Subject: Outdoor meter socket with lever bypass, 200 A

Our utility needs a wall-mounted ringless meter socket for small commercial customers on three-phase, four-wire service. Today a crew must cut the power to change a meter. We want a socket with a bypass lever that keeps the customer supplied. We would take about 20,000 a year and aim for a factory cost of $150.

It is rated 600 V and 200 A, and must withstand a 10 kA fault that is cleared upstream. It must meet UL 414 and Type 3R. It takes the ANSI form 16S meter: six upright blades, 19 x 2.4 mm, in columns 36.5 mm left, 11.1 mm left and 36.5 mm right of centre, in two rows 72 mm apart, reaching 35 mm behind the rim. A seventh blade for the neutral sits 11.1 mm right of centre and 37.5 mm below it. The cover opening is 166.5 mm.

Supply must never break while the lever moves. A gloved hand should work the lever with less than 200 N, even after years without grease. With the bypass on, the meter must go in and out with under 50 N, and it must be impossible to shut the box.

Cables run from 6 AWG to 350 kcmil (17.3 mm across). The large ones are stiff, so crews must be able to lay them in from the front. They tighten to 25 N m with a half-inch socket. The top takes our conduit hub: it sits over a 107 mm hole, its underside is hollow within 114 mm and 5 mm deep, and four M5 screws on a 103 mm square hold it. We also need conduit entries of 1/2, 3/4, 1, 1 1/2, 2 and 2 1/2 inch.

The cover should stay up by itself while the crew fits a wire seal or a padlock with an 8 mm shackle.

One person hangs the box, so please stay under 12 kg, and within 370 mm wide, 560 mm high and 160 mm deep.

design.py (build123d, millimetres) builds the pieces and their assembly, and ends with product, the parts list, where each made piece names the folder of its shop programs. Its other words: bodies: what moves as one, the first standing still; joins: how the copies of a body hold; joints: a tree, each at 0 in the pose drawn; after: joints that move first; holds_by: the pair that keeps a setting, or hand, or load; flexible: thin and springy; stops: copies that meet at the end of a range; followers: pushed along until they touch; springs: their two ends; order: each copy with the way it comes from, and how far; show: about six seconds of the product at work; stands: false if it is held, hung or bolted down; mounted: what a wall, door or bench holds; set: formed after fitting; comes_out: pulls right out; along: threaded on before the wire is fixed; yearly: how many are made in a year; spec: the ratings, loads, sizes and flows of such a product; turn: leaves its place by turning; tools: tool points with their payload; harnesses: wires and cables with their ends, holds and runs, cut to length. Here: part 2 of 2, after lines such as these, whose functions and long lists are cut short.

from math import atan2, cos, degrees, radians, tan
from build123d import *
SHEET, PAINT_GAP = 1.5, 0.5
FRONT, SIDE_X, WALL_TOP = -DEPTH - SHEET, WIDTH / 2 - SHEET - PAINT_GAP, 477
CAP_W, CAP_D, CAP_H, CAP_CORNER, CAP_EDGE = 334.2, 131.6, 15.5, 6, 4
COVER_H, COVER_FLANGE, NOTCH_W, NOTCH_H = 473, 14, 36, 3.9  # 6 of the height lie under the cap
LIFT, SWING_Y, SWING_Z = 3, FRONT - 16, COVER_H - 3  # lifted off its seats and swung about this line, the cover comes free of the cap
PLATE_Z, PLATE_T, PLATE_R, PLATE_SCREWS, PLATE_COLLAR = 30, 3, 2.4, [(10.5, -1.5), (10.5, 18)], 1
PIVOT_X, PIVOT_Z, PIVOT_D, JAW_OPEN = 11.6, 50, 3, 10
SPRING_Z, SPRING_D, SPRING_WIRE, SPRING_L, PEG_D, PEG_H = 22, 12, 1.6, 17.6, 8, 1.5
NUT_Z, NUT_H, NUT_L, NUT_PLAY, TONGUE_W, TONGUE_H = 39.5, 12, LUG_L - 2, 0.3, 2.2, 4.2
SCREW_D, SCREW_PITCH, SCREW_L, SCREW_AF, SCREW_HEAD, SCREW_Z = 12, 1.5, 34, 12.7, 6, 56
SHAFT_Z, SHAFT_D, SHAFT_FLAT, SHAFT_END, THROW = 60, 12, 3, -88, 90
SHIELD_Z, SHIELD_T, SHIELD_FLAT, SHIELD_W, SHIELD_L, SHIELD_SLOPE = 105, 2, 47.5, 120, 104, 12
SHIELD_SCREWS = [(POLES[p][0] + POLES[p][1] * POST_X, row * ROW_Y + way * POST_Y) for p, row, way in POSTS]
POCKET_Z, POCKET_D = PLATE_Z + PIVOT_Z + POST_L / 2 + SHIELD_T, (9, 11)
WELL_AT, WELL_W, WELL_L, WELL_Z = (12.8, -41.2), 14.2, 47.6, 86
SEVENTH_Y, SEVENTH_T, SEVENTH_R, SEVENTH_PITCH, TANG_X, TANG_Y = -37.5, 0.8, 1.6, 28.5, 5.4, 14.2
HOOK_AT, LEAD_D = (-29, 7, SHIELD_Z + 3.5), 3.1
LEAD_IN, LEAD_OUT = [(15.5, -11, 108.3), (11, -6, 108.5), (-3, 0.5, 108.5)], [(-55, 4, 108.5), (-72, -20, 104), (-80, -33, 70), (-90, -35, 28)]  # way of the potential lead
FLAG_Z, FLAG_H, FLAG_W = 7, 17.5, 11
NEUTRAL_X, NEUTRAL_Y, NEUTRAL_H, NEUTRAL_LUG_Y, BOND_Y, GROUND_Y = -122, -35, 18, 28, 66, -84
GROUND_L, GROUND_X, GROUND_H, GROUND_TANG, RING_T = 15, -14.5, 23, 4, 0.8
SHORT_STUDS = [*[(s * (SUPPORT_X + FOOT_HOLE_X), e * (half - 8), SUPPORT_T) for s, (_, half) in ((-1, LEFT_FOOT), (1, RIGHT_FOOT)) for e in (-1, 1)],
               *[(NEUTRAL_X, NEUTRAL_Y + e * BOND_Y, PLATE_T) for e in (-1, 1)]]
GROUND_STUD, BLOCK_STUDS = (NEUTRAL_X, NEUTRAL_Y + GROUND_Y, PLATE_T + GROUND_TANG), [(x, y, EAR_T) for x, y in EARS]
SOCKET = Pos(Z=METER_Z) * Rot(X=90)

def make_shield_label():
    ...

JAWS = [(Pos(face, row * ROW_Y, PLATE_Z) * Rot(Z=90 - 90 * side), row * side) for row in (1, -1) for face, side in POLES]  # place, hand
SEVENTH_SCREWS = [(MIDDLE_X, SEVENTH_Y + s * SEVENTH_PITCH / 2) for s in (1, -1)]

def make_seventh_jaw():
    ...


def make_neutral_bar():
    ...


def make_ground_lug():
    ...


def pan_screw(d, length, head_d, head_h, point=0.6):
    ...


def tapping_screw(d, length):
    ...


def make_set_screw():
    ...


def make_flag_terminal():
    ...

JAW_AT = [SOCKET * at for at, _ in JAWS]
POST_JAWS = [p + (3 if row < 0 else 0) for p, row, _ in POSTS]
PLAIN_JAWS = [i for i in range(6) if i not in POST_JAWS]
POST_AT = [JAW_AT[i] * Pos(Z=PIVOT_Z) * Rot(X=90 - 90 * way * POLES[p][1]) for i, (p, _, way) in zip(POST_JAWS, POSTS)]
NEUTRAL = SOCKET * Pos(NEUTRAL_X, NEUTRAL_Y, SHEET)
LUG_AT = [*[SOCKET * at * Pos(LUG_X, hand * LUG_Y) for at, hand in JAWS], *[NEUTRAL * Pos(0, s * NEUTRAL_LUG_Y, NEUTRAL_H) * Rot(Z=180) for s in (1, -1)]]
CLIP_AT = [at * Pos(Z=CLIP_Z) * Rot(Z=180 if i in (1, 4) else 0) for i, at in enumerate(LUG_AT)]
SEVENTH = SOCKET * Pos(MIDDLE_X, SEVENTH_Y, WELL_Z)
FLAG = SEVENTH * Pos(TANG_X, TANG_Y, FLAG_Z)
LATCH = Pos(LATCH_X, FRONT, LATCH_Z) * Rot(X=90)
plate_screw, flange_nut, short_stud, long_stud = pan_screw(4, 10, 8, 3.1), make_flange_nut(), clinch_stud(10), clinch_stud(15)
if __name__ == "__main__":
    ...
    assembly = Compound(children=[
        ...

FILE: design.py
        SOCKET * Pos(SHIELD_FLAT, 6.5, SHIELD_Z - SHIELD_T / 2) * Rot(Y=SHIELD_SLOPE) * Pos(5, 0, SHIELD_T / 2) * make_shield_label(),  # Shield label-1
        *[SOCKET * Pos(x, y, POCKET_Z) * tapping_screw(4.2, 13) for x, y in SHIELD_SCREWS],  # Shield screw
        SEVENTH * make_seventh_jaw(),  # Seventh jaw-1
        *[SOCKET * Pos(x, y, WELL_Z + SEVENTH_T) * tapping_screw(2.9, 6.5) for x, y in SEVENTH_SCREWS],  # Seventh jaw screw
        FLAG * make_flag_terminal(),  # Flag terminal-1
        NEUTRAL * make_neutral_bar(),  # Neutral bar-1
        NEUTRAL * Pos(Z=NEUTRAL_H + RING_T) * pan_screw(4, 5, 8, 3.1),  # Terminal screw-1
        NEUTRAL * Pos(0, GROUND_Y, PLATE_T) * make_ground_lug(),  # Ground lug-1
        NEUTRAL * Pos(GROUND_X, GROUND_Y, PLATE_T + GROUND_H + 4) * make_set_screw(),  # Ground set screw-1
        *[SOCKET * Pos(x, y, SHEET + grip) * flange_nut for x, y, grip in (*SHORT_STUDS, GROUND_STUD)],  # Bonding nut
        *[SOCKET * Pos(x, y, SHEET + grip) * flange_nut for x, y, grip in BLOCK_STUDS],  # Block nut
    ])


def copies(name, count):
    return [f"{name}-{n + 1}" for n in range(count)]


def point(place, *at):
    return [round(v, 3) for v in (place * Pos(*at)).position]


def way(place, *along):
    return [round(a - b, 3) for a, b in zip(point(place, *along), point(place, 0, 0, 0))]


def put(names, side, travel):
    return {"put": [names] if isinstance(names, str) else names, "from": side, "travel": travel}


def made(material, finish, *names, **words):
    return {n: {"folder": n.lower().replace(" ", "_"), "material": material, "finish": finish, **words} for n in names}


OUT, IN, UP, DOWN, LEFT, RIGHT = [0, -1, 0], [0, 1, 0], [0, 0, 1], [0, 0, -1], [-1, 0, 0], [1, 0, 0]
GREY, SWING, AWAY, LATCH_SHUT = "#858b86 paint", 75, 200, 34
STUDS = copies("Short stud", 6) + copies("Long stud", 5)
FIXED = [f"{'Right' if hand > 0 else 'Left'} jaw-{sum(h == hand for _, h in JAWS[:i + 1])}" for i, (_, hand) in enumerate(JAWS)]


def lug_group(i):
    n = i + 1
    return {"group": f"lug {n}", "steps": [{"put": [f"Lug-{n}"]}, put(f"Lug clip-{n}", way(CLIP_AT[i], 1, 0, 0), 30), put(f"Slide nut-{n}", UP, 30), put(f"Lug screw-{n}", OUT, 30)]}


def lug_steps(i):
    n = i + 1
    return [put(f"@lug {n}", OUT, 50), put(f"Conical washer-{n}", IN, 20), put(f"Lug bolt-{n}", IN, 30)]


def jaw_group(i):
    n, at = i + 1, JAW_AT[i]
    steps = [{"put": [FIXED[i]]}, {"put": [f"Jaw spring-{n}"], "path": [way(at, 2, 0, 0), way(at, 0, 0, 60)]}, put(f"Moving contact-{n}", OUT, 70)]
    if i in POST_JAWS:
        k = POST_JAWS.index(i)
        steps += [put(f"{name}-{k + 1}", way(POST_AT[k], 0, 1, 0), 35) for name in ("Shield post", "Long pivot rivet")]
    else:
        steps += [put(f"Pivot rivet-{PLAIN_JAWS.index(i) + 1}", UP, 35)]
    return {"group": f"jaw {n}", "steps": [*steps, *lug_steps(i)]}


product = {
    "name": "Ringless seven-jaw meter socket with lever bypass, 200 A",
    "yearly": 20000,
    "pieces": {
        **made("galvanised steel DX51D", GREY, "Body", "Bottom", "Cap", "Cover"),
        **made("cold-heading steel C10C", GREY, "Cover rivet", set=True),
        **made("stainless steel 304", "stainless steel", "Latch"),
        **made("polyester film", "white plastic", "Warning label", "Shield label"),
        **made("polyester film", "#d9a027 plastic", "Side label"),
        **made("BMC", "black plastic", "Block"),
        **made("copper ETP", "tin", "Neutral bar", "Bypass blade"),
        **made("copper CuCr1Zr", "tin", "Moving contact", "Right jaw", "Left jaw"),
        **made("phosphor bronze", "tin", "Seventh jaw"),
        **made("spring steel", "zinc steel", "Jaw spring"),
        **made("aluminium 6061-T6", "tin", "Lug", "Ground lug"),
        **made("aluminium 6061-T6", "tin", "Slide nut", threads=[{"male": False, "d": SCREW_D, "pitch": SCREW_PITCH, "from": [0, 0, NUT_H], "to": [0, 0, 0]}]),
        **made("bolt steel 23MnB4", "zinc steel", "Lug screw", threads=[{"male": True, "d": SCREW_D, "pitch": SCREW_PITCH, "from": [0, 0, -SCREW_PITCH], "to": [0, 0, -SCREW_L]}]),
        **made("PA6 V0", "#c8321e plastic", "Lug clip"),
        **made("PA6-GF30 V0", "#b9b6a4 plastic", "Rotor", "Shield post"),
        **made("structural steel S355", "zinc steel", "Lever"),
        **made("mild steel S235", "zinc steel", "Left support", "Right support"),
        **made("PC V0", "clear", "Shield"),
        "Clinch nut": {"bought": "CLINCH M5"},
        "Hub screw": {"bought": "ISO4017 M5x10", "finish": GREY},
        "Wave washer": {"bought": "DIN137 M6", "finish": "stainless steel"},
        "Latch spacer": {"bought": "rolled spacer 6.3 x 4.9 x 2.2", "material": "stainless steel 304", "finish": "stainless steel", "grams": 0.2},
        "Latch rivet": {"bought": "stainless blind rivet 4.8 x 8, large dome, grip 2 to 4", "material": "stainless steel 304", "finish": "stainless steel", "grams": 1.6, "set": True},
        "Pivot rivet": {"bought": "semi-tubular rivet 3 x 32, oval head, steel, grips 30.2", "material": "zinc steel", "finish": "zinc steel", "grams": 1.6, "set": True},
        "Long pivot rivet": {"bought": "semi-tubular rivet 3 x 34.5, oval head, steel, grips 32.7", "material": "zinc steel", "finish": "zinc steel", "grams": 1.8, "set": True},
        "Conical washer": {"bought": "conical spring washer DIN 6796 for M8, 18 x 8.4 x 2", "material": "spring steel", "finish": "zinc steel", "grams": 3.1},
        "Lug bolt": {"bought": "ISO4017 M8x16"},
        "Retaining pin": {"bought": "slotted spring pin ISO 8752 3 x 20, heavy duty, stainless", "material": "stainless steel 301", "finish": "stainless steel", "grams": 0.7, "flexible": True},
        "Rotor spring": {"bought": "crest-to-crest wave spring with shim ends, 25 x 19.5, free length 11, 50 N at 3.5", "material": "stainless spring steel 301", "finish": "stainless steel", "grams": 2.2},
        "Shield screw": {"bought": "TAPPING 4.2x13"},
        "Seventh jaw screw": {"bought": "TAPPING 2.9x6.5"},
        "Flag terminal": {"bought": "insulated flag receptacle 6.3 x 0.8, 22 to 16 AWG", "material": "brass", "finish": "#b3302a plastic", "grams": 1.2},
        "Plate screw": {"bought": "ISO7045 M4x10"},
        "Terminal screw": {"bought": "ISO7045 M4x5"},
        "Short stud": {"bought": "STUD M5x10"},
        "Long stud": {"bought": "STUD M5x15"},
        **{name: {"bought": f"{kind}, class 8, zinc plated, DIN 6923", "material": "steel, class 8", "finish": "zinc steel", "grams": 2.1,
                  "threads": [{"male": False, "d": 5, "pitch": 0.8, "from": [0, 0, 0], "to": [0, 0, 5]}]}
           for name, kind in (("Bonding nut", "serrated flange nut M5"), ("Block nut", "flange nut M5, smooth"))},
        "Ground set screw": {"bought": "ISO4026 M8x20", "finish": "zinc steel"},
    },
    "bodies": {
        "box": ["Body-1"],
        "cover": ["Cover-1", *copies("Cover rivet", 2), "Latch rivet-1", "Latch spacer-1", "Wave washer-1", "Warning label-1"],
        "latch": ["Latch-1"],
        "lever": ["Lever-1", *copies("Retaining pin", 2), *copies("Rotor", 3), *copies("Bypass blade", 3)],  # off their tabs, the rotors slide 0.4 on, to their cradles
        **{f"contact {n}": [f"Moving contact-{n}"] for n in range(1, 7)},
        **{f"screw {n}": [f"Lug screw-{n}"] for n in range(1, 9)},
    },
    "joins": [
        ["Bottom-1", "Body-1", "weld"], ["Cap-1", "Body-1", "weld"],  # spot welds
        *[[nut, "Cap-1", "press"] for nut in copies("Clinch nut", 4)],
        *[[stud, "Body-1", "press"] for stud in STUDS],
        *[[rivet, FIXED[i], "stake"] for rivet, i in zip(copies("Pivot rivet", 3) + copies("Long pivot rivet", 3), PLAIN_JAWS + POST_JAWS)],
        *[[rivet, "Cover-1", "stake"] for rivet in (*copies("Cover rivet", 2), "Latch rivet-1")],  # the latch's rivet is pulled, not peened
        *[[f"Lug clip-{n}", f"Lug-{n}", "snap"] for n in range(1, 9)],
        *[[f"Rotor-{n}", f"Bypass blade-{n}", "overmould"] for n in range(1, 4)],
        *[[pin, "Lever-1", "press"] for pin in copies("Retaining pin", 2)],
        ["Flag terminal-1", "Seventh jaw-1", "press"],  # a sprung push-on receptacle
        ["Warning label-1", "Cover-1", "glue"], ["Side label-1", "Body-1", "glue"], ["Shield label-1", "Shield-1", "glue"],
    ],
    "joints": [
        # The cover has no hinge: lifted over the lips and tilted about 10 degrees it is loose in the hands
        {"name": "cover", "type": "turn-slide", "on": "box", "moves": "cover", "at": [0, SWING_Y, SWING_Z], "axis": UP, "about": LEFT,
         "range": {"turn": [0, SWING], "slide": [0, AWAY]}, "comes_out": True, "after": {"latch": -30, "cover.slide": LIFT, "cover.turn": SWING}, "holds_by": "hand"},
        {"name": "latch", "type": "hinge", "on": "cover", "moves": "latch", "at": point(LATCH, 0, 0, 0), "axis": OUT, "range": [-274, LATCH_SHUT], "holds_by": ["Wave washer-1", "Latch-1"]},
        {"name": "lever", "type": "hinge", "on": "box", "moves": "lever", "at": point(SOCKET, 0, 0, SHAFT_Z), "axis": LEFT, "range": [0, THROW],
         "after": {"latch": -30, "cover.turn": SWING, "cover.slide": AWAY}, "holds_by": ["Bypass blade-2", "Right jaw-1"]},
        *[{"name": f"jaw {n}", "type": "hinge", "on": "box", "moves": f"contact {n}", "at": point(at, PIVOT_X, 0, PIVOT_Z), "axis": way(at, 0, 1, 0), "range": [0, JAW_OPEN]}
          for n, at in enumerate(JAW_AT, 1)],
        *[{"name": f"lug {n}", "type": "screw", "on": "box", "moves": f"screw {n}", "at": point(at, 0, 0, NUT_Z), "axis": OUT, "pitch": SCREW_PITCH,
           "range": [-400, 7100], "comes_out": True} for n, at in enumerate(LUG_AT, 1)],
    ],
    "stops": [
        *[{"joint": "lever", "at": at, "between": ["Lever-1", "Right support-1"]} for at in (0, THROW)],
        *[{"joint": f"jaw {n}", "at": 0, "between": [f"Moving contact-{n}", fixed]} for n, fixed in enumerate(FIXED, 1)],
        {"joint": "latch", "at": LATCH_SHUT, "between": ["Latch-1", "Bottom-1"]},
    ],
    "followers": [{"joint": f"jaw {i + 1}", "between": [f"Moving contact-{i + 1}", f"Bypass blade-{i % 3 + 1}"], "toward": -1} for i in range(6)],
    "springs": [{"copy": f"Jaw spring-{n}", "from": ["box", point(at, 0, 0, SPRING_Z)], "to": [f"contact {n}", point(at, SPRING_L, 0, SPRING_Z)]} for n, at in enumerate(JAW_AT, 1)],
    "harnesses": [{
        "name": "Potential lead",
        "ends": {"jaw": {"on": "Seventh jaw-1", "drawn": "Flag terminal-1", "by": "flag", "at": point(FLAG, 0, FLAG_W / 2 + 2.25, FLAG_H - 2.5), "out": UP},
                 "neutral": {"on": "Neutral bar-1", "by": "ring M4", "at": point(NEUTRAL, 0, 0, NEUTRAL_H), "out": RIGHT, "row": OUT}},
        "holds": {"hook": {"by": "Shield-1", "at": point(SOCKET, *HOOK_AT), "along": LEFT}},
        "runs": [{"via": ["jaw", 54, *[point(SOCKET, *p) for p in LEAD_IN], "hook", 157, *[point(SOCKET, *p) for p in LEAD_OUT], "neutral"], "dressed": True}],
        "wires": [["N", "jaw.1", "neutral.1", "AWG16 white 600 V", 0.1]],
    }],
    "order": [
        {"group": "cap", "steps": [{"put": ["Cap-1"]}, put(copies("Clinch nut", 4), DOWN, 20)]},
        {"put": ["Body-1"]}, put(STUDS, IN, 20), put("Bottom-1", DOWN, 20), put("@cap", UP, 20),
        *[lug_group(i) for i in range(8)],
        *[jaw_group(i) for i in range(6)],
        *[{"group": f"rotor {n}", "steps": [{"put": [f"Bypass blade-{n}"]}, put(f"Rotor-{n}", LEFT, 20)]} for n in range(1, 4)],
        {"group": "bypass", "steps": [{"put": ["Lever-1"]}, *[put(name, LEFT, 200) for name in (
            "Right support-1", "@rotor 3", "Rotor spring-3", "@rotor 2", "Rotor spring-2", "Rotor spring-1", "@rotor 1", "Left support-1")], put(copies("Retaining pin", 2), OUT, 25)]},
        {"group": "shield", "steps": [{"put": ["Shield-1"]}, put("Seventh jaw-1", OUT, 25), put(copies("Seventh jaw screw", 2), OUT, 30), put("Shield label-1", OUT, 15)]},
        {"group": "block", "steps": [{"put": ["Block-1"]}, *[put(f"@jaw {n}", OUT, 80) for n in range(1, 7)], put(copies("Plate screw", 12), IN, 40)]},
        put("@block", OUT, 130), put(copies("Block nut", 4), OUT, 130),
        {"group": "neutral", "steps": [{"put": ["Neutral bar-1"]}, *lug_steps(6), *lug_steps(7)]},
        put("@neutral", OUT, 130), put(["Bonding nut-5", "Bonding nut-6"], OUT, 130),
        put("@bypass", OUT, 130), put(copies("Bonding nut", 4), OUT, 130),  # a comb holds the rotor springs shut while they enter their cradles
        put("@shield", OUT, 60), put(copies("Shield screw", 3), OUT, 50),
        *[put(name, OUT, 130) for name in ("Ground lug-1", "Bonding nut-7", "Ground set screw-1", "Flag terminal-1", "Terminal screw-1")],
        put(copies("Hub screw", 4), UP, 15), put("Side label-1", LEFT, 10),
        {"group": "cover", "steps": [{"put": ["Cover-1"]}, put("Cover rivet-1", RIGHT, 15), put("Cover rivet-2", LEFT, 15), put("Warning label-1", OUT, 15)]},
        {"put": ["@cover"], "turn": {"at": [0, FRONT + 35, COVER_H - 1], "axis": LEFT, "angle": 9.5}, "path": [[0, -2, -12], [0, -60, 0]]},
        put("Wave washer-1", OUT, 15), put("Latch-1", UP, 15), put("Latch spacer-1", OUT, 15), put("Latch rivet-1", OUT, 15),
    ],
    "show": [{"move": {joint: to}, "seconds": seconds} for joint, to, seconds in (
        ("latch", -30, 0.4), ("cover.slide", LIFT, 0.2), ("cover.turn", SWING, 0.6), ("cover.slide", AWAY, 0.4), ("lever", THROW, 1.5),
        ("lever", 0, 1.3), ("cover.slide", LIFT, 0.4), ("cover.turn", 0, 0.6), ("cover.slide", 0, 0.2), ("latch", LATCH_SHUT, 0.5))],
    "stands": False,
    "mounted": ["Body-1"],
    "spec": {
        "volts": 600, "amps": 200, "hz": 60, "ka": 10, "bil_kv": 6, "watts_lost": 25, "cooling": "AN",
        "ip": "IP23",  # for Type 3R, with a meter and a hub fitted
        "size": [CAP_W, 142, 486], "grams": 10500,
        "mates": [["Left jaw-1", "socket meter"], ["Cover-1", "ringless meter opening"], ["Cap-1", "bolt-on conduit hub"], ["Body-1", "conduit knockout"]],
        "swap": {"pull": OUT, "release": "lever", "live": True, "tools": False},  # what is gripped and pulled is the utility's meter
        "work": [{"drive": "lever", "by": "hand", "out": "jaw 2", "travel": 8}],
        "loads": [{"joint": "lever", "newtons": 150}, {"on": "Right jaw-1", "newtons": 133, "way": OUT}, {"joint": "lug 3", "newton_metres": 25}],
    },
}
